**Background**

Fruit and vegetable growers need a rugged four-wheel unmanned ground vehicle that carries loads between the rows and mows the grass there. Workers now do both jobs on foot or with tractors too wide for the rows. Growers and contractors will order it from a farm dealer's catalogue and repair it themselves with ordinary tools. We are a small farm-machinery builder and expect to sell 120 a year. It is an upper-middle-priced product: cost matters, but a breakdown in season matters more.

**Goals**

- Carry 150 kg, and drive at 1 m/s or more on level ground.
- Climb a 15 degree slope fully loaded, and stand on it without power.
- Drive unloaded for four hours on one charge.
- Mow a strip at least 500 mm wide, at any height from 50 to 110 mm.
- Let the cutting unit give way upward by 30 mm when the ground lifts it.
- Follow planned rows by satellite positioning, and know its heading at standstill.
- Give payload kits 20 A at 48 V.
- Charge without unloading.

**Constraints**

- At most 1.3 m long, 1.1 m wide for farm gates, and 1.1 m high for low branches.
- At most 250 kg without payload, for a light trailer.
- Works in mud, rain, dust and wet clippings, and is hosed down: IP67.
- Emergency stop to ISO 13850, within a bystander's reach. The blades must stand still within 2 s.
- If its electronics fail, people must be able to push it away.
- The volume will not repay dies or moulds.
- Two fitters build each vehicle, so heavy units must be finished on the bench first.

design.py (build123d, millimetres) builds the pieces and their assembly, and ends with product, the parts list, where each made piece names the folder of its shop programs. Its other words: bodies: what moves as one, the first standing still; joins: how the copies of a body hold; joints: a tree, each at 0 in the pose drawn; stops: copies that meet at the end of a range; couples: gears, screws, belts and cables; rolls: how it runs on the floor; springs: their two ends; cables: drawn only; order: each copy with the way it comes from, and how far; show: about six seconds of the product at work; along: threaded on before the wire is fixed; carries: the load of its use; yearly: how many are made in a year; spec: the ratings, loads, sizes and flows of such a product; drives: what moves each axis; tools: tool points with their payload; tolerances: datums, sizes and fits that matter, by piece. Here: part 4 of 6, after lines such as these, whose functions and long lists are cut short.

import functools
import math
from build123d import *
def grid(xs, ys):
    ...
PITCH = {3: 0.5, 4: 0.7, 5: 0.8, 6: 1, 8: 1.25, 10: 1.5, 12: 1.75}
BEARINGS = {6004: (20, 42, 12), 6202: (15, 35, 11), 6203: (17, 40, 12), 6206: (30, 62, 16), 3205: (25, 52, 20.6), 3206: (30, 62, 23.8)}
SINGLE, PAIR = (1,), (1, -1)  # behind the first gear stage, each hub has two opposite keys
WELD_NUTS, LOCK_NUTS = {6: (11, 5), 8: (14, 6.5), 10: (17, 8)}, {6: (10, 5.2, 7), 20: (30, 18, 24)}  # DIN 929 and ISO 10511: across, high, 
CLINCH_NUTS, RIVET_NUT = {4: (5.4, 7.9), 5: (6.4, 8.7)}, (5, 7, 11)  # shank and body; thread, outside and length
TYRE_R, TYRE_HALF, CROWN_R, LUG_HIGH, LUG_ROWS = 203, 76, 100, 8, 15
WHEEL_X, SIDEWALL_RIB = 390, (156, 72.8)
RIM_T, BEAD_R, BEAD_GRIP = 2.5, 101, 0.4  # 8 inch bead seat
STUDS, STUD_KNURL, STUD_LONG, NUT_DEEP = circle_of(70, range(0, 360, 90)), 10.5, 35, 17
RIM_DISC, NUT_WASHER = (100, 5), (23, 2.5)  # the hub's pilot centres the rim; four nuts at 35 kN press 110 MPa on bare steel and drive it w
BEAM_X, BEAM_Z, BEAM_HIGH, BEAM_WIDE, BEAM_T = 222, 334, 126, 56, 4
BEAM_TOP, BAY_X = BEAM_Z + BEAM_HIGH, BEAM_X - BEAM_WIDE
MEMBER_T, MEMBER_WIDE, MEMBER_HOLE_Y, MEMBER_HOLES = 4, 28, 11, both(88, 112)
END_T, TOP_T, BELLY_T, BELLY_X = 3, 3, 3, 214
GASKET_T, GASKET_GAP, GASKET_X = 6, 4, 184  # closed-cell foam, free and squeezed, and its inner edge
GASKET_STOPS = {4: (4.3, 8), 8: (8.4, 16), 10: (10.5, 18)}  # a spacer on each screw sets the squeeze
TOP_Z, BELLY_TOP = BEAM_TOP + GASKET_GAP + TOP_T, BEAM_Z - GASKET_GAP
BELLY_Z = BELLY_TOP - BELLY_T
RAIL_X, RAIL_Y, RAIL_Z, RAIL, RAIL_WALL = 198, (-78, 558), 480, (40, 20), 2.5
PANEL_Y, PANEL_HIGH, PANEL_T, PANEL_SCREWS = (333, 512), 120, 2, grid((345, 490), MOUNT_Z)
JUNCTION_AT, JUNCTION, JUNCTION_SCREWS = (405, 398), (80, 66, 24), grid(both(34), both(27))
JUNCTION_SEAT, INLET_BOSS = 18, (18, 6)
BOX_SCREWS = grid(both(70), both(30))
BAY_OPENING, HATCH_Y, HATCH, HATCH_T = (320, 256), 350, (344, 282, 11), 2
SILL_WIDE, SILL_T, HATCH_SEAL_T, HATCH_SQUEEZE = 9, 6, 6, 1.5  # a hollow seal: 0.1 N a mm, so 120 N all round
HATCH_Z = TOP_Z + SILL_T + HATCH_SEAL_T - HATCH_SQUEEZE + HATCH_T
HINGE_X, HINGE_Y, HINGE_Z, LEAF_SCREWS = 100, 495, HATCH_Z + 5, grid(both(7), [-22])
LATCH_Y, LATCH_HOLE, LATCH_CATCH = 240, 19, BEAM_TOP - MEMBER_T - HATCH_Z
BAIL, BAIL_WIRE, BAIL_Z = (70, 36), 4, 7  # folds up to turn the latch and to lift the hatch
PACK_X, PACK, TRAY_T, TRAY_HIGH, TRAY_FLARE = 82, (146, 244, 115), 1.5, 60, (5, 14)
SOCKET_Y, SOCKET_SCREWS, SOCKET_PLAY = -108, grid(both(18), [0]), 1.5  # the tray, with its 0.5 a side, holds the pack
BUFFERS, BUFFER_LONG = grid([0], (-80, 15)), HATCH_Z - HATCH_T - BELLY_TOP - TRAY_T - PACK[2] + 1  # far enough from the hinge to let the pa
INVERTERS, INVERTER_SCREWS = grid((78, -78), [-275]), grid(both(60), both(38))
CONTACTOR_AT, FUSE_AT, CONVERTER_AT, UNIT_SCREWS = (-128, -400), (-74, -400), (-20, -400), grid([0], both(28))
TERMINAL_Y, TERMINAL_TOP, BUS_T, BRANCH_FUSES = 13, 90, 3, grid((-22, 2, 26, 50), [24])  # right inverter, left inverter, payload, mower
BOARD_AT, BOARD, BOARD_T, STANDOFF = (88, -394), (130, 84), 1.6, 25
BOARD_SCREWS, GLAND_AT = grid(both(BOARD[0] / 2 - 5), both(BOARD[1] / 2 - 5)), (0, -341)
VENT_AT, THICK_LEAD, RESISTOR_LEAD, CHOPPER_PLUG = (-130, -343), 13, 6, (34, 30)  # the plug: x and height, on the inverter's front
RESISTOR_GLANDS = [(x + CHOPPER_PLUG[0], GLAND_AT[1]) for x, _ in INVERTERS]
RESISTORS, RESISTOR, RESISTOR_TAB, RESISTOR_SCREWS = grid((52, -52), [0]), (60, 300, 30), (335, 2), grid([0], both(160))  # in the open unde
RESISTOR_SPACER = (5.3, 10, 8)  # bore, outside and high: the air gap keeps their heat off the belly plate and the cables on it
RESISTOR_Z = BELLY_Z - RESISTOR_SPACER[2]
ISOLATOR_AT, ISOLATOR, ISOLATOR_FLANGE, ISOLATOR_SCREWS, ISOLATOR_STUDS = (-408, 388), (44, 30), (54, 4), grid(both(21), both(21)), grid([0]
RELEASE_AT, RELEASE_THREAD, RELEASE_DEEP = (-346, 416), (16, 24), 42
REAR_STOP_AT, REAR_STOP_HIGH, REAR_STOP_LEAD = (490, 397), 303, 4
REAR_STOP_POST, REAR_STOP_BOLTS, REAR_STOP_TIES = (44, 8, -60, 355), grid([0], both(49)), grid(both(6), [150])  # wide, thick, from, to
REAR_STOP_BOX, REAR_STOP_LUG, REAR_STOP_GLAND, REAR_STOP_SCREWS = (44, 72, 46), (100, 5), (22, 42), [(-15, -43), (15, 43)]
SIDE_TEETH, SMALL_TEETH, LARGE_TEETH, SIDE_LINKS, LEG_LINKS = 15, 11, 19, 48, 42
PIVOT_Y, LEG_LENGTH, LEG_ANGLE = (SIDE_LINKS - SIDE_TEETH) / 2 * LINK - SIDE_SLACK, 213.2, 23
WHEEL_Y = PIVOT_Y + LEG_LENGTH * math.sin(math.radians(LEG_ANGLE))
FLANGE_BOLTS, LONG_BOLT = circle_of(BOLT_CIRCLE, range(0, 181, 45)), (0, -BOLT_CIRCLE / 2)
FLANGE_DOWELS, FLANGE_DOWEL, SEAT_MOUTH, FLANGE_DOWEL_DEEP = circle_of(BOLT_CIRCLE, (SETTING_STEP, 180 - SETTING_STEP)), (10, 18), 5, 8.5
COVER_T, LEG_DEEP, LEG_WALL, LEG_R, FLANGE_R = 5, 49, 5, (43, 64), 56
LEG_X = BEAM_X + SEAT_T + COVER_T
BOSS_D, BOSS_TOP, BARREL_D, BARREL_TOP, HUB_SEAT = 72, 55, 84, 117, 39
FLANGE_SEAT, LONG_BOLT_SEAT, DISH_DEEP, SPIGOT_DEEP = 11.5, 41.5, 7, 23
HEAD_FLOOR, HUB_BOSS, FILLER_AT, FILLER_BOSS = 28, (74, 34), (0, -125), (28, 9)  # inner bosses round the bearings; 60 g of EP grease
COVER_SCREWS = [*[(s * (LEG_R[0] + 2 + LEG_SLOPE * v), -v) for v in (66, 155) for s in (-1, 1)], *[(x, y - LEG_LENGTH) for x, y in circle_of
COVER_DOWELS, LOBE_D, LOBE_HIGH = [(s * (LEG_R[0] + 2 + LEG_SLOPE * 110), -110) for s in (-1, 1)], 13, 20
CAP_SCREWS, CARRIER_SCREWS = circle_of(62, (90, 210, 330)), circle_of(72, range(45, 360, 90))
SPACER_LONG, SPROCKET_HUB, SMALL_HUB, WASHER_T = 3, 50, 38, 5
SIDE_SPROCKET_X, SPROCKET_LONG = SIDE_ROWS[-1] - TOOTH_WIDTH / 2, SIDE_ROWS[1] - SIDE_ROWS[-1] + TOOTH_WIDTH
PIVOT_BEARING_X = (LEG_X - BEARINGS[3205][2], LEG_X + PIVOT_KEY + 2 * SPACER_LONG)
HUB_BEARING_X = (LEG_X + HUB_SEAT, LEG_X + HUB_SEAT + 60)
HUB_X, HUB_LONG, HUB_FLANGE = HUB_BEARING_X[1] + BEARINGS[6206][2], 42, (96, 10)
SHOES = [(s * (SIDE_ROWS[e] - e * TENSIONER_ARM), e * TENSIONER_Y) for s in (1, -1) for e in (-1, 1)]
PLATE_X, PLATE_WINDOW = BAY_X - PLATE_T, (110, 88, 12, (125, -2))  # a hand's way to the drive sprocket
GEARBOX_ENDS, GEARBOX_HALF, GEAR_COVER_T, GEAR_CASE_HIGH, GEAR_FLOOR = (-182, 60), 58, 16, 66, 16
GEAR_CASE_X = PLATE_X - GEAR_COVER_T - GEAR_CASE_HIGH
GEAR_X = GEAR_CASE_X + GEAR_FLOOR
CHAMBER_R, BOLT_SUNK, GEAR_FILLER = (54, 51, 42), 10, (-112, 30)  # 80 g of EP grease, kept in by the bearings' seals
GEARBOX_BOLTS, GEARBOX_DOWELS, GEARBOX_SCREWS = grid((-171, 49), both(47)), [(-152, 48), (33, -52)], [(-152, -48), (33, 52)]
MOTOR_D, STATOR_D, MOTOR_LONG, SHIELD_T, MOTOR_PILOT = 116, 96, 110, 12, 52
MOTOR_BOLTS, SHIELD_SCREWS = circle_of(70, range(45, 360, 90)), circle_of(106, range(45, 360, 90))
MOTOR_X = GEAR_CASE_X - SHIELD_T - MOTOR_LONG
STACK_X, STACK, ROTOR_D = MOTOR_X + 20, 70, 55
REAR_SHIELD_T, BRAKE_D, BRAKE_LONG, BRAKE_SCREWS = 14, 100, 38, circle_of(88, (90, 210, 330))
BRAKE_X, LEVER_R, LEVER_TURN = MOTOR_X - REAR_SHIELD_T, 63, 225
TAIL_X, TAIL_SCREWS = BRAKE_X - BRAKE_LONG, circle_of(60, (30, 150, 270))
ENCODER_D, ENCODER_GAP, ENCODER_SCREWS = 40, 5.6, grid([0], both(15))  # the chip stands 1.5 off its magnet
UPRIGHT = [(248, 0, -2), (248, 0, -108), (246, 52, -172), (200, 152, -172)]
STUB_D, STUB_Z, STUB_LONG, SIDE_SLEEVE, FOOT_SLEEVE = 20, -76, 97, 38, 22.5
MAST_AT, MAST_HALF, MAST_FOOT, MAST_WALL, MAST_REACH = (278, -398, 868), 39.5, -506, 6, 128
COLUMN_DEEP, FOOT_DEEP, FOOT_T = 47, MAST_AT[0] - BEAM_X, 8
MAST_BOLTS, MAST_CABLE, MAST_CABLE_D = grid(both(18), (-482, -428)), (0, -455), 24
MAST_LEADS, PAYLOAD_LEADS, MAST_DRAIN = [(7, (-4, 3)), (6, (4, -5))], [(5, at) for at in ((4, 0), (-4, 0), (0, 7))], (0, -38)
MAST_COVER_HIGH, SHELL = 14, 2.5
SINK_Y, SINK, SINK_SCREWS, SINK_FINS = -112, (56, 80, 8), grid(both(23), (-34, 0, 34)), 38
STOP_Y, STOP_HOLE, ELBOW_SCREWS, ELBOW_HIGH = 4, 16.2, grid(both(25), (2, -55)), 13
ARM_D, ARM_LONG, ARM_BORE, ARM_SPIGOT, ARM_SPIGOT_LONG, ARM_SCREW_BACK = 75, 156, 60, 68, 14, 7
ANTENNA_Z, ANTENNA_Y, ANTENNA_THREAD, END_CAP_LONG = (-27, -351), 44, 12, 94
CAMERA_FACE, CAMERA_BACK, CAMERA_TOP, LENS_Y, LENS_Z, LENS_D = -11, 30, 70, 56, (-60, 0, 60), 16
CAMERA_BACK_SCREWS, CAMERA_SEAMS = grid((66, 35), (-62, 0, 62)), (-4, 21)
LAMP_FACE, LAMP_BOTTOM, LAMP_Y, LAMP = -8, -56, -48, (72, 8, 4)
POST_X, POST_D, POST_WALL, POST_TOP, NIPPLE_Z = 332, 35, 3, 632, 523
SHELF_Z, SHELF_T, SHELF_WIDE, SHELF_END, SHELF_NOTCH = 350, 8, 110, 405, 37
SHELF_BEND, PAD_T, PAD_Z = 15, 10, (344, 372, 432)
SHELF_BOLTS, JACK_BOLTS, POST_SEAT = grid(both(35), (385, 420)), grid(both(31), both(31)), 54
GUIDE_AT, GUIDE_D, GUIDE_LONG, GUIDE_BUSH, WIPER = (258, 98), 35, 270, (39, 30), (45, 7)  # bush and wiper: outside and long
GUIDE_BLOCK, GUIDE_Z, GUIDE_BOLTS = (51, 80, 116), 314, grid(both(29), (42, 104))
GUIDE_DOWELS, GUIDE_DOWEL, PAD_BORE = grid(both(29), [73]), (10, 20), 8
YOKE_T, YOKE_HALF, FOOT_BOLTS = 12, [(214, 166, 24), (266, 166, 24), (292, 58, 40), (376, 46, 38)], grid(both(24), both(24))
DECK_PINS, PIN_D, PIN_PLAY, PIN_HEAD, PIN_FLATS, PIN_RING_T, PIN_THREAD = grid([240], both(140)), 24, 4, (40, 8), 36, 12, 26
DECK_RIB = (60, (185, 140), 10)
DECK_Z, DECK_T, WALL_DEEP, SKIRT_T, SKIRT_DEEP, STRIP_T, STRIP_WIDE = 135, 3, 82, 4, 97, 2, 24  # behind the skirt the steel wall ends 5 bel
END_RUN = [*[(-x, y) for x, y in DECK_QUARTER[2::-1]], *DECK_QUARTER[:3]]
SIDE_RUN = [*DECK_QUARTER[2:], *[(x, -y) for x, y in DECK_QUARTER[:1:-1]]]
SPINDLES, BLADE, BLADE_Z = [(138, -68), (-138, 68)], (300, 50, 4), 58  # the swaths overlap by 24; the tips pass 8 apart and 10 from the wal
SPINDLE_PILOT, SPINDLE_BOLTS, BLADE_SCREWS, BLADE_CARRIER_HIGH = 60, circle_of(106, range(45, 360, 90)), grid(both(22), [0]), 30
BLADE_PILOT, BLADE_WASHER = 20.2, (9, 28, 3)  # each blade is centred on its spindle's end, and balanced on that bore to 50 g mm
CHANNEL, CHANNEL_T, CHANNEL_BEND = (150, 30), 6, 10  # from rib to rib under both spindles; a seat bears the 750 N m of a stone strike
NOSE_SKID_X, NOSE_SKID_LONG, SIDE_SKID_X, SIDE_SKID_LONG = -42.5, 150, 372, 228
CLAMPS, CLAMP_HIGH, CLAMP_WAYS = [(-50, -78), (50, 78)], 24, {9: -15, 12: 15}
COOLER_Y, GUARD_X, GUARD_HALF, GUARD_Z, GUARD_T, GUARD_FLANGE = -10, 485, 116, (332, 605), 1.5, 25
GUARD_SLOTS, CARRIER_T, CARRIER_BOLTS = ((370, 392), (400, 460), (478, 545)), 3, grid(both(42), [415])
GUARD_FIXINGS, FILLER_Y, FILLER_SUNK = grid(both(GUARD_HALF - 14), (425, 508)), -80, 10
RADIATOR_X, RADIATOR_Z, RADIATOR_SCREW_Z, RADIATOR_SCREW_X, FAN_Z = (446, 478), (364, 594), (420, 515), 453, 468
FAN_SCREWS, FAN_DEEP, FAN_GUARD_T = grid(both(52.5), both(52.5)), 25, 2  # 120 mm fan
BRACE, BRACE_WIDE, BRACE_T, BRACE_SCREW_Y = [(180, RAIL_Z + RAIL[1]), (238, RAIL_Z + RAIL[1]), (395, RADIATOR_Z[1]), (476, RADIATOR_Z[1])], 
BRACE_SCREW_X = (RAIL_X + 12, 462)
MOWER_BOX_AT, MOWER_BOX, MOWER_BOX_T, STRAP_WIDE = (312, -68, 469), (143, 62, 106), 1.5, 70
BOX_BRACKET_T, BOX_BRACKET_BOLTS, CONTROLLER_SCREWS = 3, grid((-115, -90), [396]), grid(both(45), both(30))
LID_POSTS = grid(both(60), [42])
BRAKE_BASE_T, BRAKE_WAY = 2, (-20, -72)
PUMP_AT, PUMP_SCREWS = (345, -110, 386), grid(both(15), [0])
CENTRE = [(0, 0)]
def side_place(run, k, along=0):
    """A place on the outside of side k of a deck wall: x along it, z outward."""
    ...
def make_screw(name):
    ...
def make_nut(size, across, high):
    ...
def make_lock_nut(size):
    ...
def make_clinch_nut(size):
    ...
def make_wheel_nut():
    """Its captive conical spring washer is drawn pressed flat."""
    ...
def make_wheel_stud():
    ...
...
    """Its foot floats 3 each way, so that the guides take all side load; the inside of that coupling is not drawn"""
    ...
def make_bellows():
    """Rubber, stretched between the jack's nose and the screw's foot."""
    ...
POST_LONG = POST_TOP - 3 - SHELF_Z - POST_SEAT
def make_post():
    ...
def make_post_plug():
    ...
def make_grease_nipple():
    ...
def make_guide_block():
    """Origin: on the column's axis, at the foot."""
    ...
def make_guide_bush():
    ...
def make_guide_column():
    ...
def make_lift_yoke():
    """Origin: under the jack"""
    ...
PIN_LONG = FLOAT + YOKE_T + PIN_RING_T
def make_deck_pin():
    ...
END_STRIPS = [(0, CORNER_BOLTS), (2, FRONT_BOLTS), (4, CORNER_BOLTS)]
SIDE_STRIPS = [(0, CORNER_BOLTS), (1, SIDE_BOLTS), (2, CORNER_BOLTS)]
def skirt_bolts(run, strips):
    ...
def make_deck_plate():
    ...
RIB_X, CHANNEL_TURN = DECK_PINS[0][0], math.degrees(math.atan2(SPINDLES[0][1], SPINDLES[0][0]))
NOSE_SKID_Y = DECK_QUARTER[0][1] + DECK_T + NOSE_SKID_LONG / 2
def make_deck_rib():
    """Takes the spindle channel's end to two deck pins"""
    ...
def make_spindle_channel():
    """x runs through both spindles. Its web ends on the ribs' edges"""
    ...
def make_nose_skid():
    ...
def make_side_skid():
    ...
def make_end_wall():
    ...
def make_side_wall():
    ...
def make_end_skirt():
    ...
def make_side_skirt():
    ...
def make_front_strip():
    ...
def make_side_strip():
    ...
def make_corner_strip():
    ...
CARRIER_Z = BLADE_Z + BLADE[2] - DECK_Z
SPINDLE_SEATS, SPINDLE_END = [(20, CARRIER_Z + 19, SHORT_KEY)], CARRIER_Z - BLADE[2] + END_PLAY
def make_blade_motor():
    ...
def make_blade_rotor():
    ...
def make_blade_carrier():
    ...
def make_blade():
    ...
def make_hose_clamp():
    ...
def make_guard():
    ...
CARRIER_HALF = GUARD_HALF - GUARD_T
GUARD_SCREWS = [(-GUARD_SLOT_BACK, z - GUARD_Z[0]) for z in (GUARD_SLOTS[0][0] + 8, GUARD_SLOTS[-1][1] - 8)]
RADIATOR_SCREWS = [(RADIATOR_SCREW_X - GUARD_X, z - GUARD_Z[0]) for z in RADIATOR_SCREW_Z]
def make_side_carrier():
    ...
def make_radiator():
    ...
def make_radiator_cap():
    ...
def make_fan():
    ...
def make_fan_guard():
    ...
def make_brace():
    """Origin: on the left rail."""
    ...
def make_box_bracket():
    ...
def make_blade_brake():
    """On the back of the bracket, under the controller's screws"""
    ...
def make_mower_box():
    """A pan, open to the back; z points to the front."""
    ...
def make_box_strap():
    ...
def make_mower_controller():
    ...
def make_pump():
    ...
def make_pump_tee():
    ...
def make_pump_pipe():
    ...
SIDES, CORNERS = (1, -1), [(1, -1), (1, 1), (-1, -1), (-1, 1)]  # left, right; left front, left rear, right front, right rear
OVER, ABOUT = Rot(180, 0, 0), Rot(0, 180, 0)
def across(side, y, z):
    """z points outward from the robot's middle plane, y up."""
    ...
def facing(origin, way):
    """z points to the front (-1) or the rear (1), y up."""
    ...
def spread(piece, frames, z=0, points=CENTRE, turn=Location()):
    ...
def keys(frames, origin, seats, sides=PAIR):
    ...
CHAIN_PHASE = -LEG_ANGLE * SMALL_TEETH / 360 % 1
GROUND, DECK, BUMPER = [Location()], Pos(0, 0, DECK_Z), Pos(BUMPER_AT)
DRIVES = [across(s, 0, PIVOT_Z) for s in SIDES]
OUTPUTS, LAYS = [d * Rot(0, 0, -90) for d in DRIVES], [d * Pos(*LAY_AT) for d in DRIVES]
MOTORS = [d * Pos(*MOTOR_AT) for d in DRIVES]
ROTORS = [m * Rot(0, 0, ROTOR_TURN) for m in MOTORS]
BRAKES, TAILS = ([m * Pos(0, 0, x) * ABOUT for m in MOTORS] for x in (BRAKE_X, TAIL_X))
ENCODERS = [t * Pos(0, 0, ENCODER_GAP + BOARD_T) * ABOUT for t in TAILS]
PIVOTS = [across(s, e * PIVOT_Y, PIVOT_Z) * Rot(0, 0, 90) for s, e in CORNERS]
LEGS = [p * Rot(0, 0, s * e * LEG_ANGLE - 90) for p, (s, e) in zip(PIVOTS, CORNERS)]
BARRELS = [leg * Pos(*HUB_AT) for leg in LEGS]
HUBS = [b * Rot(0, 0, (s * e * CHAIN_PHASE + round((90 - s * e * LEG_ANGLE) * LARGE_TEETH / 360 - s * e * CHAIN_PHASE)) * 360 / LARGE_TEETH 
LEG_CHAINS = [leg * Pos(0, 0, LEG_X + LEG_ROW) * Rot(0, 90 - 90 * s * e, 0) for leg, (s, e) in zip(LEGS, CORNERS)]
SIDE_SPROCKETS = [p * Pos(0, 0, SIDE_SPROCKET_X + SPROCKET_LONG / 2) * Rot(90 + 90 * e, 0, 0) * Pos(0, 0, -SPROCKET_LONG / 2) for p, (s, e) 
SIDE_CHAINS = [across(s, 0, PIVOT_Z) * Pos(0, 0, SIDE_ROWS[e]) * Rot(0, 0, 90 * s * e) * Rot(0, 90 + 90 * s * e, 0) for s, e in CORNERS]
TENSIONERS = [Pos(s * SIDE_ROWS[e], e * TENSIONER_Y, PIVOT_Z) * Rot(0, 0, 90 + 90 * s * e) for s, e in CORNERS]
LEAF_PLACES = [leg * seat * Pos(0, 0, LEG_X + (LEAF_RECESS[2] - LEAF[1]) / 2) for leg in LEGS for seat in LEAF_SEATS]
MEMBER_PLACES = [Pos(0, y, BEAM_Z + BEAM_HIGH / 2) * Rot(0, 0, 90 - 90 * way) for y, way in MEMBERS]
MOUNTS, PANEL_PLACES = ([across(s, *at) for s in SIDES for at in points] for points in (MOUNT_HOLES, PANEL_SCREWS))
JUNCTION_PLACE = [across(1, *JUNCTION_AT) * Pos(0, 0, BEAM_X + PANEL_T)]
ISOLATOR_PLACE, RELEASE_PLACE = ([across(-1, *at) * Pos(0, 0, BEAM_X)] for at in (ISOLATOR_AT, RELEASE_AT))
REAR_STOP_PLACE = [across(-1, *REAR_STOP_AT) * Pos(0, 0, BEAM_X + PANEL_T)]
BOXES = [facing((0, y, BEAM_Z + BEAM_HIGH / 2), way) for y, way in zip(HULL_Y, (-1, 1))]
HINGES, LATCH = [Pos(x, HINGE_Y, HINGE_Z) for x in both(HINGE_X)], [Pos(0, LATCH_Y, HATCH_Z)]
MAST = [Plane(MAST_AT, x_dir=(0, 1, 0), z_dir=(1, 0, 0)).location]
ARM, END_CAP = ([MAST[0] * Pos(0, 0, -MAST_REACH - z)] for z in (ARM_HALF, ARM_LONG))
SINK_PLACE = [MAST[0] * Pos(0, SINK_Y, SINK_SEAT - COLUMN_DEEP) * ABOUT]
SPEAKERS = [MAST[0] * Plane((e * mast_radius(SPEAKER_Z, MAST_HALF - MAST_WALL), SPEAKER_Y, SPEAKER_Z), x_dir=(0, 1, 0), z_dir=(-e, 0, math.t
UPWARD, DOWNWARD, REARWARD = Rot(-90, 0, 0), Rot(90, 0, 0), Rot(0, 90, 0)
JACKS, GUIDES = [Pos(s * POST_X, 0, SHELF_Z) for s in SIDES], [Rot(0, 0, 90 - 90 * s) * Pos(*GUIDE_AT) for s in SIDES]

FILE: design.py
JACK_SIDES, GUIDE_PADS = [j * Rot(0, 0, 90 - 90 * s) for j, s in zip(JACKS, SIDES)], [across(s, s * GUIDE_AT[1], GUIDE_Z) for s in SIDES]
GUIDE_ENDS = [g * Pos(0, 0, GUIDE_Z) * end for g in GUIDES for end in (Pos(0, 0, GUIDE_BLOCK[2]), OVER)]
DECK_HALVES = [DECK, DECK * Rot(0, 0, 180)]
SPINDLE_PLACES = [DECK * Pos(*at) for at in SPINDLES]
BLADES = [s * Pos(0, 0, BLADE_Z - DECK_Z) * Rot(0, 0, 90) for s in SPINDLE_PLACES]
COOLER, FAN = Pos(GUARD_X, COOLER_Y, GUARD_Z[0]), [Pos(RADIATOR_X[0], COOLER_Y, FAN_Z) * Rot(0, -90, 0)]
MOWER_FRONT = [facing(MOWER_BOX_AT, -1)]
TERMINAL = [Pos(CONTACTOR_AT[0], CONTACTOR_AT[1] + TERMINAL_Y, BELLY_TOP + TERMINAL_TOP)]
GUARD_PLACES = [COOLER * facing((x, 0, z), way) for way in (-1, 1) for x, z in GUARD_SCREWS]
SKIRT_PLACES = [half * at for wall in ((END_RUN, END_STRIPS), (SIDE_RUN, SIDE_STRIPS)) for half in DECK_HALVES for at in skirt_bolts(*wall)]
GASKET_SUNK = (GASKET_T - GASKET_GAP) / 2
SHAFT_ENDS = [
    *[p * Pos(0, 0, SIDE_SPROCKET_X) * OVER for p in PIVOTS],
    *[p * Pos(0, 0, LEG_X + PIVOT_END) for p in PIVOTS],
    *[d * Pos(0, 0, SIDE_SPROCKET_X + SPROCKET_LONG) for d in OUTPUTS],
]
AXLE_ENDS = [h * Pos(0, 0, LEG_X) * OVER for h in HUBS]

# Every screw in metal that has no lock nut gets a medium thread locker.
# Those that pass through the frame, top or belly get sealant on the thread and under the head; the service cover's have O-rings. Neither is drawn
SCREWS = {
    "Belly screw": "ISO7380 M4x12", "Top screw": "ISO7380 M4x12", "Box screw": "ISO4762 M6x16", "Mount screw": "ISO4762 M6x6", "Junction screw": "ISO4762 M4x25",
    "Rail screw": "ISO7380 M8x35", "Hinge screw": "ISO4762 M4x16", "Leaf screw": "ISO7380 M4x8", "Latch screw": "ISO7380 M4x8", "Terminal screw": "ISO4017 M6x12", "Unit screw": "ISO7380 M5x12",
    "Board screw": "ISO7380 M3x6", "Gearbox bolt": "ISO4762 M8x80", "Gearbox screw": "ISO4762 M5x20", "Motor bolt": "ISO4762 M6x20", "Shield screw": "ISO4762 M4x16",
    "Brake screw": "ISO4762 M5x45", "Tail screw": "ISO4762 M3x10", "Encoder screw": "TAPPING 2.2x6.5", "End screw": "ISO10642 M6x16",
    "Flange bolt": "ISO4762 M8x30", "Long flange bolt": "ISO4762 M8x60", "Leg screw": "ISO4762 M5x16", "Cap screw": "ISO7380 M4x10", "Carrier screw": "ISO4762 M4x16",
    "Bumper side bolt": "ISO4762 M8x50", "Bumper foot bolt": "ISO4762 M8x40", "Mast bolt": "ISO4762 M8x20", "Mast screw": "ISO4762 M3x12",
    "Elbow screw": "TAPPING 2.9x13", "Sink screw": "ISO7380 M3x8", "Arm screw": "ISO10642 M3x8", "Housing screw": "ISO7380 M4x20", "Camera screw": "ISO7380 M3x10",
    "Back screw": "TAPPING 2.9x9.5", "Lamp screw": "ISO4762 M4x12", "Shelf bolt": "ISO4017 M8x16", "Jack bolt": "ISO4017 M8x25", "Post screw": "ISO4026 M6x8",
    "Hanger bolt": "ISO4017 M6x16", "Skirt bolt": "ISO4017 M6x16", "Spindle screw": "ISO4762 M6x20", "Blade bolt": "ISO4017 M8x30", "Blade screw": "ISO4017 M6x12", "Clamp screw": "ISO4762 M6x35",
    "Cooler bolt": "ISO7380 M8x12", "Radiator screw": "ISO7380 M5x12", "Fan screw": "ISO4762 M4x35", "Guard screw": "ISO7380 M5x8", "Brace screw": "ISO7380 M5x12",
    "Bracket bolt": "ISO4017 M6x12", "Controller screw": "ISO7380 M5x12", "Strap screw": "ISO7380 M4x10", "Guide bolt": "ISO4762 M10x60", "Column bolt": "ISO10642 M12x35", "Collar screw": "TAPPING 2.2x6.5",
    "Cover screw": "ISO7380 M4x12", "Panel screw": "ISO4762 M6x8", "Isolator screw": "ISO7380 M4x10", "Resistor screw": "ISO7380 M5x16", "Pin bolt": "ISO4017 M12x35", "Lid screw": "ISO7380 M3x8",
    "Stop bolt": "ISO4762 M6x16", "Stop box screw": "ISO7380 M4x12",
}


def screws(name, frames, z=0, points=CENTRE, turn=Location()):
    return spread(make_screw(SCREWS[name]), frames, z, points, turn)


def on_walls(run, strips, sides):
    return [half * side_place(run, k) for half in DECK_HALVES for k, _ in strips if k in sides]


if __name__ == "__main__":
    spacer, dowel, leg_bearings = make_spacer(), make_pin(5, 12), [p * Pos(0, 0, x) for x in PIVOT_BEARING_X for p in PIVOTS]
    small_stop, large_stop, pin_stop = (make_ring(*sizes, GASKET_GAP) for sizes in GASKET_STOPS.values())
    small_weld_nut, weld_nut, large_weld_nut = (make_nut(size, *sizes) for size, sizes in WELD_NUTS.items())
    lock_nut, small_gland_nut = make_lock_nut(6), make_nut(12, 18, 6)
    assembly = Compound(children=[
        Pos(BEAM_X, 0, BEAM_Z) * make_left_beam(),  # Left beam-1
        Pos(-BEAM_X, 0, BEAM_Z) * make_right_beam(),  # Right beam-1
        *spread(make_cross_member(), MEMBER_PLACES),  # Cross member
        Pos(0, LEDGE_Y, BEAM_TOP - MEMBER_T) * make_cover_ledge(),  # Cover ledge-1
        *spread(make_edge_trim(), MEMBER_PLACES[1:3]),  # Edge trim
        *spread(make_drive_plate(), DRIVES, PLATE_X),  # Drive plate
        *spread(make_end_plate(), BOXES, -END_T),  # End plate
        *spread(make_shelf_pad(), [across(s, 0, PAD_Z[0]) for s in SIDES], BEAM_X),  # Shelf pad
        *spread(make_leg_seat(), LEGS, BEAM_X),  # Leg seat
        *spread(weld_nut, [across(1, *at) for at in around([MAST_AT[1:]], MAST_BOLTS)], BEAM_X - BEAM_T, turn=OVER),  # Weld nut
        *spread(weld_nut, [across(s, *BUMPER_SIDE_BOLT) for s in SIDES], BEAM_X - BEAM_T, turn=OVER),  # Weld nut
        *spread(weld_nut, GROUND, BEAM_Z + BEAM_T, FEET),  # Weld nut
        *spread(weld_nut, GROUND, BEAM_TOP - BEAM_T, RAIL_SCREWS, OVER * Rot(0, 0, 30)),  # Weld nut
        *spread(small_weld_nut, [across(1, 0, 0)], BEAM_X - BEAM_T, BOX_BRACKET_BOLTS, OVER),  # Small weld nut
        *spread(large_weld_nut, GROUND, BEAM_Z + BEAM_T, SHOES),  # Large weld nut
        *spread(make_grommet(BEAM_T, PAYLOAD_LEADS), [across(1, *JUNCTION_AT)], BEAM_X - BEAM_T, turn=OVER),  # Payload grommet
        Pos(0, 0, BELLY_TOP - GASKET_SUNK) * make_belly_gasket(),  # Belly gasket-1
        *spread(small_stop, GROUND, BELLY_TOP, BELLY_SCREWS),  # Small gasket stop
        *spread(large_stop, GROUND, BELLY_TOP, FEET),  # Large gasket stop
        *spread(pin_stop, GROUND, BELLY_TOP, SHOES),  # Pin gasket stop
        Pos(0, 0, BELLY_Z) * make_belly_plate(),  # Belly plate-1
        *screws("Belly screw", GROUND, BELLY_Z, BELLY_SCREWS, OVER),  # Belly screw
        Pos(0, 0, BEAM_TOP - GASKET_SUNK) * make_top_gasket(),  # Top gasket-1
        *spread(small_stop, GROUND, BEAM_TOP, LID_SCREWS),  # Small gasket stop
        *spread(large_stop, GROUND, BEAM_TOP, RAIL_SCREWS),  # Large gasket stop
        Pos(0, 0, TOP_Z - TOP_T) * make_top_plate(),  # Top plate-1
        *screws("Top screw", GROUND, TOP_Z, TOP_SCREWS),  # Top screw
        Pos(0, 0, TOP_Z - TOP_T) * make_service_cover(),  # Service cover-1
        *screws("Cover screw", GROUND, TOP_Z, SERVICE_SCREWS),  # Cover screw
        *spread(make_end_box(), BOXES),  # End box
        *screws("Box screw", BOXES, -END_T - MEMBER_T, BOX_SCREWS, OVER),  # Box screw
        *screws("Mount screw", MOUNTS, BEAM_X),  # Mount screw
        Pos(BEAM_X, 0, BEAM_Z) * make_junction_panel(),  # Junction panel-1
        Pos(-BEAM_X - PANEL_T, 0, BEAM_Z) * make_side_panel(),  # Side panel-1
        *screws("Panel screw", PANEL_PLACES[:6], BEAM_X + PANEL_T),  # Panel screw
        *spread(make_junction_box(), JUNCTION_PLACE),  # Junction box
        *screws("Junction screw", JUNCTION_PLACE, JUNCTION_SEAT, JUNCTION_SCREWS),  # Junction screw
        *spread(make_charge_inlet(), JUNCTION_PLACE, INLET_AT[0][1], [(0, INLET_FACE)], DOWNWARD),  # Charge inlet
        *spread(make_rail(), GROUND, RAIL_Z + RAIL[1] / 2, grid((RAIL_X, -RAIL_X), [0])),  # Rail
        *spread(make_ring(*RIVET_NUT), [Pos(RAIL_X, 0)], RAIL_Z + RAIL[1], RAIL_BRACE_SCREWS, OVER),  # Rivet nut
        *spread(make_rail_foot(), GROUND, TOP_Z, RAIL_SCREWS),  # Rail foot
        *screws("Rail screw", GROUND, RAIL_Z + RAIL_WALL, RAIL_SCREWS),  # Rail screw
        *spread(make_rail_plug(), [facing((s * RAIL_X, y, RAIL_Z + RAIL[1] / 2), way) for y, way in zip(RAIL_Y, (-1, 1)) for s in SIDES]),  # Rail plug
        # Battery bay
        Pos(0, HATCH_Y, TOP_Z) * make_hatch_sill(),  # Hatch sill-1
        Pos(0, HATCH_Y, TOP_Z + SILL_T) * make_hatch_seal(),  # Hatch seal-1
        Pos(0, HATCH_Y, HATCH_Z) * make_hatch(),  # Hatch-1
        *spread(make_hinge_base(), HINGES),  # Hinge base
        *spread(make_hinge_leaf(), HINGES),  # Hinge leaf
        *screws("Hinge screw", GROUND, TOP_Z + 3, HINGE_SCREWS),  # Hinge screw
        *screws("Leaf screw", HINGES, HATCH_Z + 3 - HINGE_Z, LEAF_SCREWS),  # Leaf screw
        *spread(make_clinch_nut(4), HINGES, HATCH_Z - HATCH_T - HINGE_Z, LEAF_SCREWS, OVER),  # Leaf nut
        *spread(make_latch_body(), LATCH),  # Latch body
        *spread(make_latch_knob(), LATCH),  # Latch knob
        *spread(make_latch_bail(), LATCH, BAIL_Z),  # Latch bail
        *spread(make_latch_cam(), LATCH, LATCH_CATCH),  # Latch cam
        *spread(make_ring(4.3, 9, 0.8), LATCH, LATCH_CATCH - 3, turn=OVER),  # Latch washer
        *screws("Latch screw", LATCH, LATCH_CATCH - 3.8, turn=OVER),  # Latch screw
        *spread(make_battery_buffer(), GROUND, HATCH_Z - HATCH_T, around(PACKS, BUFFERS)),  # Battery buffer
        *spread(make_nut(LATCH_HOLE, 24, 5), LATCH, -HATCH_T, turn=OVER),  # Latch nut
        *spread(make_battery_tray(), GROUND, BELLY_TOP, PACKS, OVER),  # Battery tray
        *spread(make_battery_socket(), GROUND, BELLY_TOP + TRAY_T, around(PACKS, [(0, SOCKET_Y)])),  # Battery socket
        *spread(make_battery(), GROUND, BELLY_TOP + TRAY_T, PACKS),  # Battery
        # Electrics
        *spread(make_inverter(), GROUND, BELLY_TOP, INVERTERS),  # Inverter
        Pos(*CONTACTOR_AT, BELLY_TOP) * make_contactor(),  # Contactor-1
        *spread(make_fuse_block(), TERMINAL),  # Fuse block
        *screws("Terminal screw", TERMINAL, BUS_T),  # Terminal screw
        Pos(*FUSE_AT, BELLY_TOP) * make_fuse(),  # Main fuse-1
        Pos(*CONVERTER_AT, BELLY_TOP) * make_converter(),  # Converter-1
        *screws("Unit screw", GROUND, BELLY_Z, [*UNIT_PLACES, *SOCKET_PLACES], OVER),  # Unit screw

        *spread(make_ring(3, 4.2, STANDOFF), GROUND, BELLY_Z, around([BOARD_AT], BOARD_SCREWS)),  # Standoff
        Pos(*BOARD_AT, BELLY_Z + STANDOFF) * make_control_board(),  # Control board-1
        *screws("Board screw", GROUND, BELLY_Z + STANDOFF + BOARD_T, around([BOARD_AT], BOARD_SCREWS)),  # Board screw
        Pos(*GLAND_AT, BELLY_Z) * OVER * make_gland(20, THICK_LEAD),  # Gland-1
        Pos(*GLAND_AT, BELLY_TOP) * make_nut(20, 30, 10),  # Gland nut-1
        *spread(make_ring(*RESISTOR_SPACER), GROUND, RESISTOR_Z, RESISTOR_PLACES),  # Resistor spacer
        *spread(make_braking_resistor(), GROUND, RESISTOR_Z, RESISTORS, OVER),  # Braking resistor
        *screws("Resistor screw", GROUND, RESISTOR_Z - RESISTOR_TAB[1], RESISTOR_PLACES, OVER),  # Resistor screw
        *spread(make_clinch_nut(5), GROUND, BELLY_TOP, RESISTOR_PLACES),  # Resistor nut
        *spread(make_gland(12, RESISTOR_LEAD), GROUND, BELLY_Z, RESISTOR_GLANDS, OVER),  # Small gland
        *spread(small_gland_nut, GROUND, BELLY_TOP, RESISTOR_GLANDS),  # Small gland nut
        *spread(make_isolator(), ISOLATOR_PLACE),  # Isolator
        *spread(make_isolator_knob(), ISOLATOR_PLACE),  # Isolator knob
        *screws("Isolator screw", ISOLATOR_PLACE, ISOLATOR_FLANGE[1], ISOLATOR_SCREWS),  # Isolator screw
        *spread(make_release_handle(), RELEASE_PLACE),  # Release handle
        *spread(make_nut(RELEASE_THREAD[0], 24, 8), RELEASE_PLACE, -BEAM_T, turn=OVER),  # Release nut
        *spread(make_stop_post(), REAR_STOP_PLACE),  # Stop post
        *screws("Stop bolt", REAR_STOP_PLACE, REAR_STOP_POST[1], REAR_STOP_BOLTS),  # Stop bolt
        *spread(make_grommet(BEAM_T + PANEL_T + REAR_STOP_POST[1], [(REAR_STOP_LEAD, (0, 0))]), REAR_STOP_PLACE, REAR_STOP_POST[1]),  # Stop grommet
        *spread(make_stop_box(), REAR_STOP_PLACE, REAR_STOP_POST[1], [(0, REAR_STOP_HIGH)]),  # Stop box
        *spread(make_stop_head(), REAR_STOP_PLACE, REAR_STOP_POST[1] + REAR_STOP_BOX[2], [(0, REAR_STOP_HIGH)]),  # Stop head
        *screws("Stop box screw", REAR_STOP_PLACE, REAR_STOP_POST[1] + REAR_STOP_LUG[1], around([(0, REAR_STOP_HIGH)], REAR_STOP_SCREWS)),  # Stop box screw
        Pos(*VENT_AT, BELLY_Z) * OVER * make_vent(),  # Vent-1
        Pos(*VENT_AT, BELLY_TOP) * small_gland_nut,  # Vent nut-1
        # Motors
        *spread(make_motor_case(), [m * Rot(0, 0, 90 + 90 * s) for m, s in zip(MOTORS, SIDES)], MOTOR_X),  # Motor case
        *spread(make_stator(), MOTORS, STACK_X),  # Stator
        *spread(make_front_shield(), MOTORS, GEAR_CASE_X),  # Front shield
        *spread(make_rear_shield(), MOTORS, MOTOR_X),  # Rear shield
        *screws("Shield screw", MOTORS, MOTOR_X + MOTOR_LONG + SHIELD_SEAT, SHIELD_SCREWS),  # Shield screw
        *screws("Shield screw", MOTORS, MOTOR_X - SHIELD_SEAT, SHIELD_SCREWS, OVER),  # Shield screw
        *spread(make_motor_shaft(), ROTORS, GEAR_X),  # Motor shaft
        *spread(make_rotor(), ROTORS, STACK_X),  # Rotor
        *keys(ROTORS, GEAR_X, MOTOR_SEATS, SINGLE),  # Motor key
        *spread(make_bearing(6203, True), MOTORS, GEAR_X + FRONT_BEARING_Z),  # 6203 inner ring
        *spread(make_bearing(6203, False), MOTORS, GEAR_X + FRONT_BEARING_Z),  # 6203 outer ring
        *spread(make_bearing(6202, True), MOTORS, GEAR_X + REAR_BEARING_Z, turn=OVER),  # 6202 inner ring
        *spread(make_bearing(6202, False), MOTORS, GEAR_X + REAR_BEARING_Z, turn=OVER),  # 6202 outer ring
        *spread(make_bearing_spring(), MOTORS, GEAR_X + REAR_BEARING_Z - BEARINGS[6202][2] - SPRING_ROOM),  # Bearing spring
        *spread(make_brake_body(), BRAKES),  # Brake body
        *spread(make_brake_disc(), ROTORS, BRAKE_X, turn=OVER),  # Brake disc
        *screws("Brake screw", BRAKES, BRAKE_LONG, BRAKE_SCREWS),  # Brake screw
        *spread(make_encoder_magnet(), ROTORS, GEAR_X + MOTOR_END, turn=OVER),  # Encoder magnet
        *spread(make_encoder_cap(), TAILS),  # Encoder cap
        *screws("Tail screw", TAILS, 4, TAIL_SCREWS),  # Tail screw
        *spread(make_encoder_board(), ENCODERS),  # Encoder board
        *screws("Encoder screw", ENCODERS, BOARD_T, ENCODER_SCREWS),  # Encoder screw
        # Gearboxes
        *spread(make_gear_case(), DRIVES, GEAR_CASE_X),  # Gear case
        *spread(make_plug(10), [d * Pos(GEAR_FILLER[0], GEARBOX_HALF, GEAR_CASE_X + GEAR_FILLER[1]) * UPWARD for d in DRIVES]),  # Gear plug
        *screws("Motor bolt", MOTORS, GEAR_X - 7, MOTOR_BOLTS),  # Motor bolt
        *spread(make_gear_cover(), DRIVES, PLATE_X - GEAR_COVER_T),  # Gear cover
        *spread(dowel, DRIVES, PLATE_X - GEAR_COVER_T - 6, GEARBOX_DOWELS),  # Gearbox dowel
        *screws("Gearbox screw", DRIVES, PLATE_X - 6, GEARBOX_SCREWS),  # Gearbox screw
        *screws("Gearbox bolt", DRIVES, GEAR_CASE_X + BOLT_SUNK, GEARBOX_BOLTS, OVER),  # Gearbox bolt
        *spread(make_layshaft(), LAYS, GEAR_X),  # Layshaft
        *spread(make_input_gear(), LAYS, GEAR_X),  # Input gear
        *keys(LAYS, GEAR_X, LAY_SEATS),  # Layshaft key
        *spread(make_output_shaft(), OUTPUTS, GEAR_X),  # Output shaft
        *spread(make_output_gear(), OUTPUTS, GEAR_X + WHEEL_GEAR_Z),  # Output gear
        *keys(OUTPUTS, GEAR_X, OUTPUT_SEATS[:1]),  # Gear key
        *keys(OUTPUTS, GEAR_X, OUTPUT_SEATS[1:]),  # Drive key
        *spread(spacer, [d * Pos(0, 0, z) for d in OUTPUTS for z in (GEAR_X + OUTPUT_BEARING_Z, OUTPUT_NOSE_X)], -SPACER_LONG),  # Spacer
        *spread(make_bearing(6004, True), [f * Pos(0, 0, z) for d, lay in zip(DRIVES, LAYS) for f, z in ((d, -12), (lay, -12), (lay, LAY_END))], GEAR_X),  # 6004 inner ring
        *spread(make_bearing(6004, False), [f * Pos(0, 0, z) for d, lay in zip(DRIVES, LAYS) for f, z in ((d, -12), (lay, -12), (lay, LAY_END))], GEAR_X),  # 6004 outer ring
        *spread(make_bearing(3205, True), DRIVES, GEAR_X + OUTPUT_BEARING_Z),  # 3205 inner ring
        *spread(make_bearing(3205, False), DRIVES, GEAR_X + OUTPUT_BEARING_Z),  # 3205 outer ring
        *spread(make_drive_sprocket(), OUTPUTS, SIDE_SPROCKET_X),  # Drive sprocket
        *spread(make_chain(SIDE_TEETH, SIDE_TEETH, PIVOT_Y, SIDE_LINKS, 0.25), SIDE_CHAINS),  # Side chain
        *spread(make_side_tensioner(), TENSIONERS),  # Side tensioner
        *spread(make_shoe_pin(), GROUND, BELLY_Z, SHOES),  # Shoe pin
        # Legs
        *spread(make_leg_case(), LEGS, LEG_X),  # Leg case
        *spread(make_leg_cover(), LEGS, LEG_X),  # Leg cover
        *spread(make_plug(16), LEGS, LEG_X - FILLER_BOSS[1], [FILLER_AT], OVER),  # Leg plug
        *screws("Leg screw", LEGS, LEG_X - COVER_T, COVER_SCREWS, OVER),  # Leg screw
        *spread(dowel, LEGS, LEG_X - COVER_T, COVER_DOWELS),  # Leg dowel
        *spread(make_pin(*FLANGE_DOWEL), LEGS, LEG_X + FLANGE_DOWEL_DEEP - FLANGE_DOWEL[1], FLANGE_DOWELS),  # Flange dowel
        *screws("Flange bolt", LEGS, LEG_X + FLANGE_SEAT, FLANGE_BOLTS),  # Flange bolt
        *screws("Long flange bolt", LEGS, LEG_X + LONG_BOLT_SEAT, [LONG_BOLT]),  # Long flange bolt
        *spread(make_pivot_cap(), LEGS, LEG_X + BOSS_TOP),  # Pivot cap
        *screws("Cap screw", LEGS, LEG_X + BOSS_TOP + 4, CAP_SCREWS),  # Cap screw
        *spread(make_pivot_shaft(), PIVOTS, LEG_X),  # Pivot shaft
        *keys(PIVOTS, LEG_X, PIVOT_SEATS),  # Pivot key
        *spread(make_bearing(3205, True), leg_bearings),  # 3205 inner ring
        *spread(make_bearing(3205, False), leg_bearings),  # 3205 outer ring
        *spread(spacer, [p * Pos(0, 0, z) for p in PIVOTS for z in (LEG_X, PIVOT_BEARING_X[1] - SPACER_LONG)]),  # Spacer
        *spread(make_side_sprocket(), SIDE_SPROCKETS),  # Side sprocket
        *spread(make_small_sprocket(), PIVOTS, LEG_X),  # Small sprocket
        *spread(make_chain(SMALL_TEETH, LARGE_TEETH, LEG_LENGTH, LEG_LINKS, CHAIN_PHASE), LEG_CHAINS),  # Leg chain
        *spread(make_wheel_sprocket(), HUBS, LEG_X),  # Wheel sprocket
        *spread(make_hub_shaft(), HUBS, LEG_X),  # Hub shaft
        *keys(HUBS, LEG_X, AXLE_SEATS),  # Hub key
        *spread(make_bearing(3206, True), HUBS, HUB_BEARING_X[0]),  # 3206 inner ring
        *spread(make_bearing(3206, False), HUBS, HUB_BEARING_X[0]),  # 3206 outer ring
        *spread(make_bearing(6206, True), HUBS, HUB_BEARING_X[1]),  # 6206 inner ring
        *spread(make_bearing(6206, False), HUBS, HUB_BEARING_X[1]),  # 6206 outer ring
        *spread(make_seal_carrier(), BARRELS, LEG_X + BARREL_TOP),  # Seal carrier
        *screws("Carrier screw", BARRELS, LEG_X + BARREL_TOP + CARRIER_SEAT, CARRIER_SCREWS),  # Carrier screw
        *spread(make_lip_seal(*HUB_SEAL), BARRELS, LEG_X + BARREL_TOP + 3),  # Hub seal
        *spread(make_hub(), HUBS, HUB_X),  # Hub
        *spread(make_wheel_stud(), HUBS, HUB_X + HUB_FACE - HUB_FLANGE[1], STUDS, OVER),  # Wheel stud
        *spread(make_axle_washer(), HUBS, HUB_X + HUB_LONG),  # Axle washer
        *spread(make_lock_nut(AXLE_THREAD[0]), HUBS, HUB_X + HUB_LONG + AXLE_WASHER[2]),  # Axle nut
        *spread(make_end_washer(), SHAFT_ENDS),  # End washer
        *spread(make_hub_washer(), AXLE_ENDS),  # Hub washer
        *screws("End screw", [*SHAFT_ENDS, *AXLE_ENDS], WASHER_T),  # End screw
        *spread(make_chain_leaf(), LEAF_PLACES),  # Chain leaf
        *spread(make_chain_shoe(), LEAF_PLACES),  # Chain shoe
        # Wheels
        *spread(make_outer_rim(), HUBS, WHEEL_X),  # Outer rim
        *spread(make_inner_rim(), HUBS, WHEEL_X, turn=OVER),  # Inner rim
        *spread(make_rim_disc(), HUBS, WHEEL_X + RIM_T),  # Rim disc
        *spread(make_valve(), HUBS, WHEEL_X, turn=VALVE_PLACE),  # Valve
        *spread(make_tyre(), [across(1, e * WHEEL_Y, TYRE_R) * Pos(0, 0, s * WHEEL_X) for s, e in CORNERS]),  # Tyre
        *spread(make_wheel_nut(), HUBS, WHEEL_X + RIM_T + RIM_DISC[1], STUDS),  # Wheel nut
        # Bumper
        BUMPER * make_bumper_hoop(),  # Bumper hoop-1
        BUMPER * make_left_upright(),  # Left upright-1
        BUMPER * make_right_upright(),  # Right upright-1
        *spread(make_bumper_stub(), [BUMPER], STUB_Z, [(s * UPRIGHT[0][0], 0) for s in SIDES]),  # Bumper stub
        *spread(make_side_sleeve(), [across(s, *BUMPER_SIDE_BOLT) for s in SIDES], BEAM_X),  # Side sleeve
        *spread(make_foot_sleeve(), GROUND, BELLY_Z - FOOT_SLEEVE, FEET),  # Foot sleeve
        *screws("Bumper side bolt", [across(s, *BUMPER_SIDE_BOLT) for s in SIDES], BEAM_X + SIDE_SLEEVE),  # Bumper side bolt
        *screws("Bumper foot bolt", GROUND, BELLY_Z - FOOT_SLEEVE, FEET, OVER),  # Bumper foot bolt
        # Mast
        *spread(make_mast(), MAST),  # Mast
        *screws("Mast bolt", MAST, FOOT_T - 1 - FOOT_DEEP, MAST_BOLTS),  # Mast bolt
        *spread(make_grommet(FOOT_T + BEAM_T, MAST_LEADS), MAST, FOOT_T - FOOT_DEEP, [MAST_CABLE]),  # Mast grommet
        *spread(make_lower_mast_cover(), MAST),  # Lower mast cover
        *spread(make_upper_mast_cover(), MAST),  # Upper mast cover
        *screws("Mast screw", MAST, COVER_SEAT, MAST_SCREWS),  # Mast screw
        *spread(make_elbow_cap(), MAST, MAST_COVER_HIGH),  # Elbow cap
        *screws("Elbow screw", MAST, MAST_COVER_HIGH + 3, ELBOW_SCREWS),  # Elbow screw
        *spread(make_stop_button(), MAST, MAST_COVER_HIGH + ELBOW_HIGH, [(0, STOP_Y)]),  # Stop button
        *spread(make_nut(16, 20, 5), MAST, MAST_COVER_HIGH + ELBOW_HIGH - 3, [(0, STOP_Y)], OVER),  # Button nut
        *spread(make_heat_sink(), SINK_PLACE),  # Heat sink
        *screws("Sink screw", SINK_PLACE, 3, SINK_SCREWS),  # Sink screw
        *spread(make_radio(), MAST, MAST_WALL - COLUMN_DEEP, [(0, SINK_Y)]),  # Radio
        *spread(make_speaker(), SPEAKERS),  # Speaker
        *spread(make_arm_tube(), ARM),  # Arm tube
        *spread(make_navigator(), ARM),  # Navigator
        *spread(make_end_cap(), END_CAP),  # End cap
        *screws("Arm screw", [*[MAST[0] * at for at in MAST_ARM_SCREWS], *[END_CAP[0] * at for at in radial(-ARM_SCREW_BACK, ARM_D / 2 - ARM_SCREW_SUNK)]]),  # Arm screw
        *spread(make_ring(ANTENNA_THREAD, *INSERT), [MAST[0] * Pos(0, ANTENNA_Y, ANTENNA_Z[1]) * DOWNWARD]),  # Antenna insert
        *spread(make_antenna_saddle(), MAST, ANTENNA_Z[0]),  # Antenna saddle
        *spread(make_antenna(), [MAST[0] * Pos(0, ANTENNA_Y, z) * UPWARD for z in ANTENNA_Z]),  # Antenna
        *screws("Collar screw", [MAST[0] * Pos(e * COLLAR_SCREW[0], COLLAR_SCREW[1], z) * Rot(0, 90 * e, 0) for e in (-1, 1) for z in ANTENNA_Z]),  # Collar screw
        *spread(make_camera_housing(), ARM),  # Camera housing
        *screws("Housing screw", [ARM[0] * Pos(x, CAMERA_FLOOR, z) * UPWARD for x, z in MODULE_SCREWS]),  # Housing screw
        *spread(make_camera(), ARM),  # Camera
        *screws("Camera screw", [ARM[0] * Pos(x, CAMERA_TOP, z) * UPWARD for x, z in CAMERA_SCREWS]),  # Camera screw
        *spread(make_camera_window(), ARM, 0, [(CAMERA_FACE, 0)]),  # Camera window
        *spread(make_camera_back(), ARM, 0, [(CAMERA_BACK, 0)]),  # Camera back
        *screws("Back screw", [ARM[0] * Pos(CAMERA_BACK + 3, y, z) * REARWARD for y, z in CAMERA_BACK_SCREWS]),  # Back screw
        *spread(make_patch_antenna(), ARM, 0, [((CAMERA_FACE + CAMERA_BACK) / 2, CAMERA_TOP)]),  # Patch antenna
        *spread(make_lamp_housing(), ARM),  # Lamp housing
        *screws("Lamp screw", [ARM[0] * Pos(x, LAMP_SEAT, z) * DOWNWARD for x, z in MODULE_SCREWS]),  # Lamp screw
        *spread(make_light_bar(), ARM, 0, [(LAMP_FACE - 0.5, LAMP_Y)]),  # Light bar
        # Deck lift
        *spread(make_jack_bracket(), JACK_SIDES),  # Jack bracket
        *screws("Shelf bolt", [across(s, 0, 0) for s in SIDES], BEAM_X + PAD_T + SHELF_T, SHELF_BOLTS),  # Shelf bolt
        *spread(make_jack(), JACKS),  # Jack
        *spread(make_jack_screw(), JACKS, FOOT_Z),  # Jack screw
        *spread(make_bellows(), JACKS, FOOT_Z),  # Bellows
        *screws("Jack bolt", JACKS, 14, JACK_BOLTS),  # Jack bolt
        *spread(make_post(), JACKS, POST_SEAT),  # Post
        *screws("Post screw", [j * facing((0, 0, SET_SCREW_Z), way) for way in (-1, 1) for j in JACKS], POST_D / 2 + 8),  # Post screw
        *spread(make_post_plug(), JACKS, POST_SEAT + POST_LONG),  # Post plug
        *spread(make_grease_nipple(), [j * across(1, 0, NIPPLE_Z - SHELF_Z) for j in JACKS], POST_D / 2),  # Grease nipple
        *spread(make_guide_block(), GUIDES, GUIDE_Z),  # Guide block
        *spread(make_guide_bush(), GUIDE_ENDS, -WIPER[1]),  # Guide bush
        *spread(make_lip_seal(GUIDE_D, WIPER[0]), GUIDE_ENDS, -WIPER[1]),  # Wiper
        *spread(make_pin(*GUIDE_DOWEL), GUIDE_PADS, BEAM_X + PAD_T - PAD_BORE + 0.5, GUIDE_DOWELS),  # Guide dowel
        *screws("Guide bolt", GUIDE_PADS, BEAM_X + PAD_T + GUIDE_BLOCK[0], GUIDE_BOLTS),  # Guide bolt
        *spread(make_guide_column(), GUIDES, YOKE_Z + YOKE_T),  # Guide column
        *screws("Column bolt", GUIDES, YOKE_Z, turn=OVER),  # Column bolt
        *spread(make_lift_yoke(), JACK_SIDES, YOKE_Z - SHELF_Z),  # Lift yoke
        *screws("Hanger bolt", JACKS, FOOT_Z + 8, FOOT_BOLTS),  # Hanger bolt
        # Deck
        DECK * make_deck_plate(),  # Deck plate-1
        *spread(make_deck_rib(), DECK_HALVES, -DECK_T - DECK_RIB[2], [(RIB_X, 0)]),  # Deck rib
        DECK * Pos(0, 0, -DECK_T) * Rot(0, 0, CHANNEL_TURN) * make_spindle_channel(),  # Spindle channel-1
        *spread(make_end_wall(), DECK_HALVES),  # End wall
        *spread(make_side_wall(), DECK_HALVES),  # Side wall
        *spread(make_nose_skid(), DECK_HALVES, 0, [(NOSE_SKID_X, NOSE_SKID_Y)]),  # Nose skid
        *spread(make_side_skid(), DECK_HALVES, 0, [(SIDE_SKID_X, 0)]),  # Side skid
        *spread(make_deck_pin(), DECK_HALVES, 0, DECK_PINS),  # Deck pin
        *spread(make_ring(PIN_D - 0.5, PIN_HEAD[0], PIN_RING_T), DECK_HALVES, PIN_LONG - PIN_RING_T, DECK_PINS),  # Pin ring
        *screws("Pin bolt", DECK_HALVES, -DECK_T - DECK_RIB[2], DECK_PINS, OVER),  # Pin bolt
        *spread(make_end_skirt(), DECK_HALVES),  # End skirt
        *spread(make_side_skirt(), DECK_HALVES),  # Side skirt

        *spread(make_front_strip(), on_walls(END_RUN, END_STRIPS, [2]), SKIRT_T),  # Front strip
        *spread(make_side_strip(), on_walls(SIDE_RUN, SIDE_STRIPS, [1]), SKIRT_T),  # Side strip
        *spread(make_corner_strip(), [*on_walls(END_RUN, END_STRIPS, [0, 4]), *on_walls(SIDE_RUN, SIDE_STRIPS, [0, 2])], SKIRT_T),  # Corner strip
        *screws("Skirt bolt", SKIRT_PLACES, SKIRT_T + STRIP_T),  # Skirt bolt
        *spread(lock_nut, SKIRT_PLACES, -DECK_T, turn=OVER),  # Lock nut
        *spread(make_blade_motor(), SPINDLE_PLACES),  # Blade motor
        *spread(make_blade_rotor(), SPINDLE_PLACES),  # Blade rotor
        *screws("Spindle screw", SPINDLE_PLACES, -DECK_T - CHANNEL_T, SPINDLE_BOLTS, OVER),  # Spindle screw
        *keys(SPINDLE_PLACES, 0, SPINDLE_SEATS, SINGLE),  # Blade key
        *spread(make_blade_carrier(), SPINDLE_PLACES, CARRIER_Z),  # Blade carrier
        *screws("Blade screw", BLADES, 0, BLADE_SCREWS, OVER),  # Blade screw
        *spread(make_blade(), BLADES),  # Blade
        *spread(make_ring(*BLADE_WASHER), BLADES, turn=OVER),  # Blade washer
        *screws("Blade bolt", BLADES, -BLADE_WASHER[2], turn=OVER),  # Blade bolt
        *spread(make_hose_clamp(), [DECK], 0, CLAMPS),  # Hose clamp
        *screws("Clamp screw", [DECK], CLAMP_HIGH, CLAMPS),  # Clamp screw
        *spread(lock_nut, [DECK], -DECK_T, CLAMPS, OVER),  # Lock nut
        # Cooler and mower box
        COOLER * make_side_carrier(),  # Side carrier-1
        *screws("Cooler bolt", [across(1, 0, 0)], SHELF_END + CARRIER_T, CARRIER_BOLTS),  # Cooler bolt
        COOLER * make_radiator(),  # Radiator-1
        Pos(sum(RADIATOR_X) / 2, COOLER_Y + FILLER_Y, RADIATOR_Z[1] - FILLER_SUNK) * make_radiator_cap(),  # Radiator cap-1
        *screws("Radiator screw", [COOLER * facing((x, 0, z), way) for way in (-1, 1) for x, z in RADIATOR_SCREWS], CARRIER_HALF),  # Radiator screw
        *spread(make_fan(), FAN),  # Fan
        *spread(make_fan_guard(), FAN, FAN_DEEP),  # Fan guard
        *screws("Fan screw", FAN, FAN_DEEP + FAN_GUARD_T, FAN_SCREWS),  # Fan screw
        COOLER * make_guard(),  # Guard-1
        *screws("Guard screw", GUARD_PLACES, GUARD_HALF),  # Guard screw
        *spread(make_clinch_nut(5), GUARD_PLACES, CARRIER_HALF - CARRIER_T, turn=OVER),  # Guard nut
        Pos(RAIL_X, COOLER_Y, BRACE[0][1]) * make_brace(),  # Brace-1
        *screws("Brace screw", [Pos(x, COOLER_Y, z) for x, (_, z) in zip(BRACE_SCREW_X, BRACE[::3])], BRACE_T, grid([0], BRACE_SCREW_Y)),  # Brace screw
        Pos(MOWER_BOX_AT) * make_box_bracket(),  # Box bracket-1
        *screws("Bracket bolt", [across(1, 0, 0)], BEAM_X + BOX_BRACKET_T, BOX_BRACKET_BOLTS),  # Bracket bolt
        Pos(MOWER_BOX_AT) * make_mower_controller(),  # Mower controller-1
        Pos(MOWER_BOX_AT) * Pos(0, BOX_BRACKET_T, 0) * make_blade_brake(),  # Blade brake-1
        *screws("Controller screw", MOWER_FRONT, -BOX_BRACKET_T - BRAKE_BASE_T, CONTROLLER_SCREWS, OVER),  # Controller screw
        *screws("Controller screw", MOWER_FRONT, -BOX_BRACKET_T, around([(PUMP_AT[0] - MOWER_BOX_AT[0], PUMP_AT[2] - MOWER_BOX_AT[2])], PUMP_SCREWS), OVER),  # Controller screw
        *spread(make_mower_box(), MOWER_FRONT, MOWER_BOX[1]),  # Mower box
        *screws("Lid screw", MOWER_FRONT, MOWER_BOX[1], LID_POSTS),  # Lid screw
        *spread(make_box_strap(), MOWER_FRONT, MOWER_BOX[1]),  # Box strap
        *screws("Strap screw", [MOWER_FRONT[0] * Pos(0, 0, MOWER_BOX[1] / 2) * way for way in (UPWARD, DOWNWARD)], MOWER_BOX[2] / 2 + MOWER_BOX_T),  # Strap screw
        Pos(PUMP_AT) * make_pump(),  # Pump-1
        Pos(PUMP_AT) * Pos(22, 0, 0) * make_pump_tee(),  # Pump tee-1
        Pos(PUMP_AT) * Pos(44, 0, 0) * make_pump_pipe(),  # Pump pipe-1
    ])


BLACK, RED, WHITE, NYLON, STEEL, ALLOY = "#2c2c2e paint", "#dc2a1e paint", "#e8eaea paint", "#28282a plastic", "steel", "aluminium"
S235, DC01, SHEET_ALLOY, BAR_ALLOY, CAST_ALLOY = "mild steel S235", "steel DC01", "aluminium 5052-H32", "aluminium 6061-T6", "aluminium A356"
MADE = [
    (S235, BLACK, ["Left beam", "Right beam", "Cross member", "Cover ledge", "End plate", "Drive plate", "Leg seat", "Shelf pad", "Belly plate", "Rail", "Post", "Deck plate", "Deck rib", "End wall", "Side wall", "Front strip", "Side strip", "Corner strip", "Side carrier", "Brace", "Box bracket", "Stop post"]),
    (S235, RED, ["Bumper hoop", "Left upright", "Right upright", "Bumper stub", "Side sleeve", "Foot sleeve"]),
    ("structural steel S355", BLACK, ["Jack bracket", "Lift yoke", "Spindle channel", "Nose skid", "Side skid"]),
    (S235, WHITE, ["Outer rim", "Inner rim", "Rim disc"]),
    ("free-cutting steel 11SMnPb30", "black zinc steel", ["Axle washer", "Shoe pin"]),
    ("steel C45", "black zinc steel", ["Deck pin"]),
    ("hardened shaft steel", "chrome", ["Guide column"]),
    (DC01, "#66702c paint", ["Guard"]),
    (DC01, BLACK, ["Battery tray", "Mower box"]),
    (DC01, "#1a1d20 paint", ["Box strap"]),
    (SHEET_ALLOY, "#3c4046 paint", ["Top plate", "Service cover", "Hatch", "Hatch sill"]),
    (SHEET_ALLOY, BLACK, ["Side panel", "Junction panel"]),
    (CAST_ALLOY, BLACK, ["End box", "Leg cover", "Mast"]),
    (f"{CAST_ALLOY}-T6", BLACK, ["Leg case"]),  # heat-treated before machining
    (BAR_ALLOY, BLACK, ["Rail foot", "Pivot cap", "Seal carrier", "Arm tube", "Guide block"]),
    (BAR_ALLOY, ALLOY, ["Gear case", "Gear cover", "Front shield", "Rear shield"]),
    (BAR_ALLOY, "black anodised aluminium", ["Motor case", "Heat sink"]),  # milled from plain tube and bar
    ("alloy steel 42CrMo4", STEEL, ["Output shaft", "Pivot shaft", "Hub shaft"]),
    ("case-hardening steel 16MnCr5", STEEL, ["Motor shaft", "Layshaft", "Input gear", "Output gear"]),
    ("steel C45", "blackened steel", ["Small sprocket", "Side sprocket", "Drive sprocket", "Wheel sprocket"]),
    ("steel C45", "zinc steel", ["Hub", "Blade carrier"]),
    ("free-cutting steel 11SMnPb30", "blackened steel", ["Spacer", "End washer", "Hub washer"]),
    ("wear steel 450 HB", BLACK, ["Blade"]),
    ("acetal (POM)", "white plastic", ["Chain shoe"]),
    ("spring steel", "blackened steel", ["Chain leaf"]),
    ("foam", "black rubber", ["Top gasket", "Belly gasket"]),
    ("rubber EPDM", "black rubber", ["End skirt", "Side skirt"]),
    ("acrylic", "#08080a plastic", ["Camera window"]),
    ("PA12", NYLON, ["Lower mast cover", "Upper mast cover", "Elbow cap", "End cap", "Antenna saddle", "Camera housing", "Camera back", "Lamp housing", "Encoder cap"]),
    ("FR4", "green", ["Control board", "Encoder board"]),
]


def threads(size, points, start, end, along="z", male=False, pitch=None):
    at = lambda p, w: {"z": [*p, w], "x": [w, *p], "y": [p[0], w, p[1]]}[along]
    return [{"male": male, "d": size, "pitch": pitch or PITCH[size], "from": at(p, start), "to": at(p, end)} for p in points]


def bought(name, grams, finish="black plastic", material=None, threads=None):
    return {"bought": name, "grams": grams, "finish": finish, **({"material": material} if material else {}), **({"threads": threads} if threads else {})}


HINGE, CAM_LATCH = "friction torque hinge 2 N m", "quarter-turn cam latch with detent and sprung folding bail handle, IP67"
ISOLATOR_UNIT = "battery main switch 60 V 250 A, flange mounting, detented and lockable, IP67"
REAR_STOP_UNIT = "emergency stop switch in a yellow surface-mounted box, twist release, 2 NC contacts 24 V 8 A, with cable gland, IP67"
BRAKE = "spring-applied brake, 6 N m, 12 V 20 W, with release lever for a Bowden cable"
JACK = "worm screw jack actuator 48 V 60 W, Tr24x5 self-locking, 2 kN, stroke 80, with floating foot, Hall encoder, limit switches and bellows"
BLADE_MOTOR = "liquid-cooled brushless spindle motor 48 V 800 W 3000 rpm, with two sealed bearings and Hall sensors"
FRAMELESS = "frameless permanent-magnet motor 96 x 70, 48 V 1060 W, 7 N m at 1450 rpm, 21 N m peak, with thermistor"
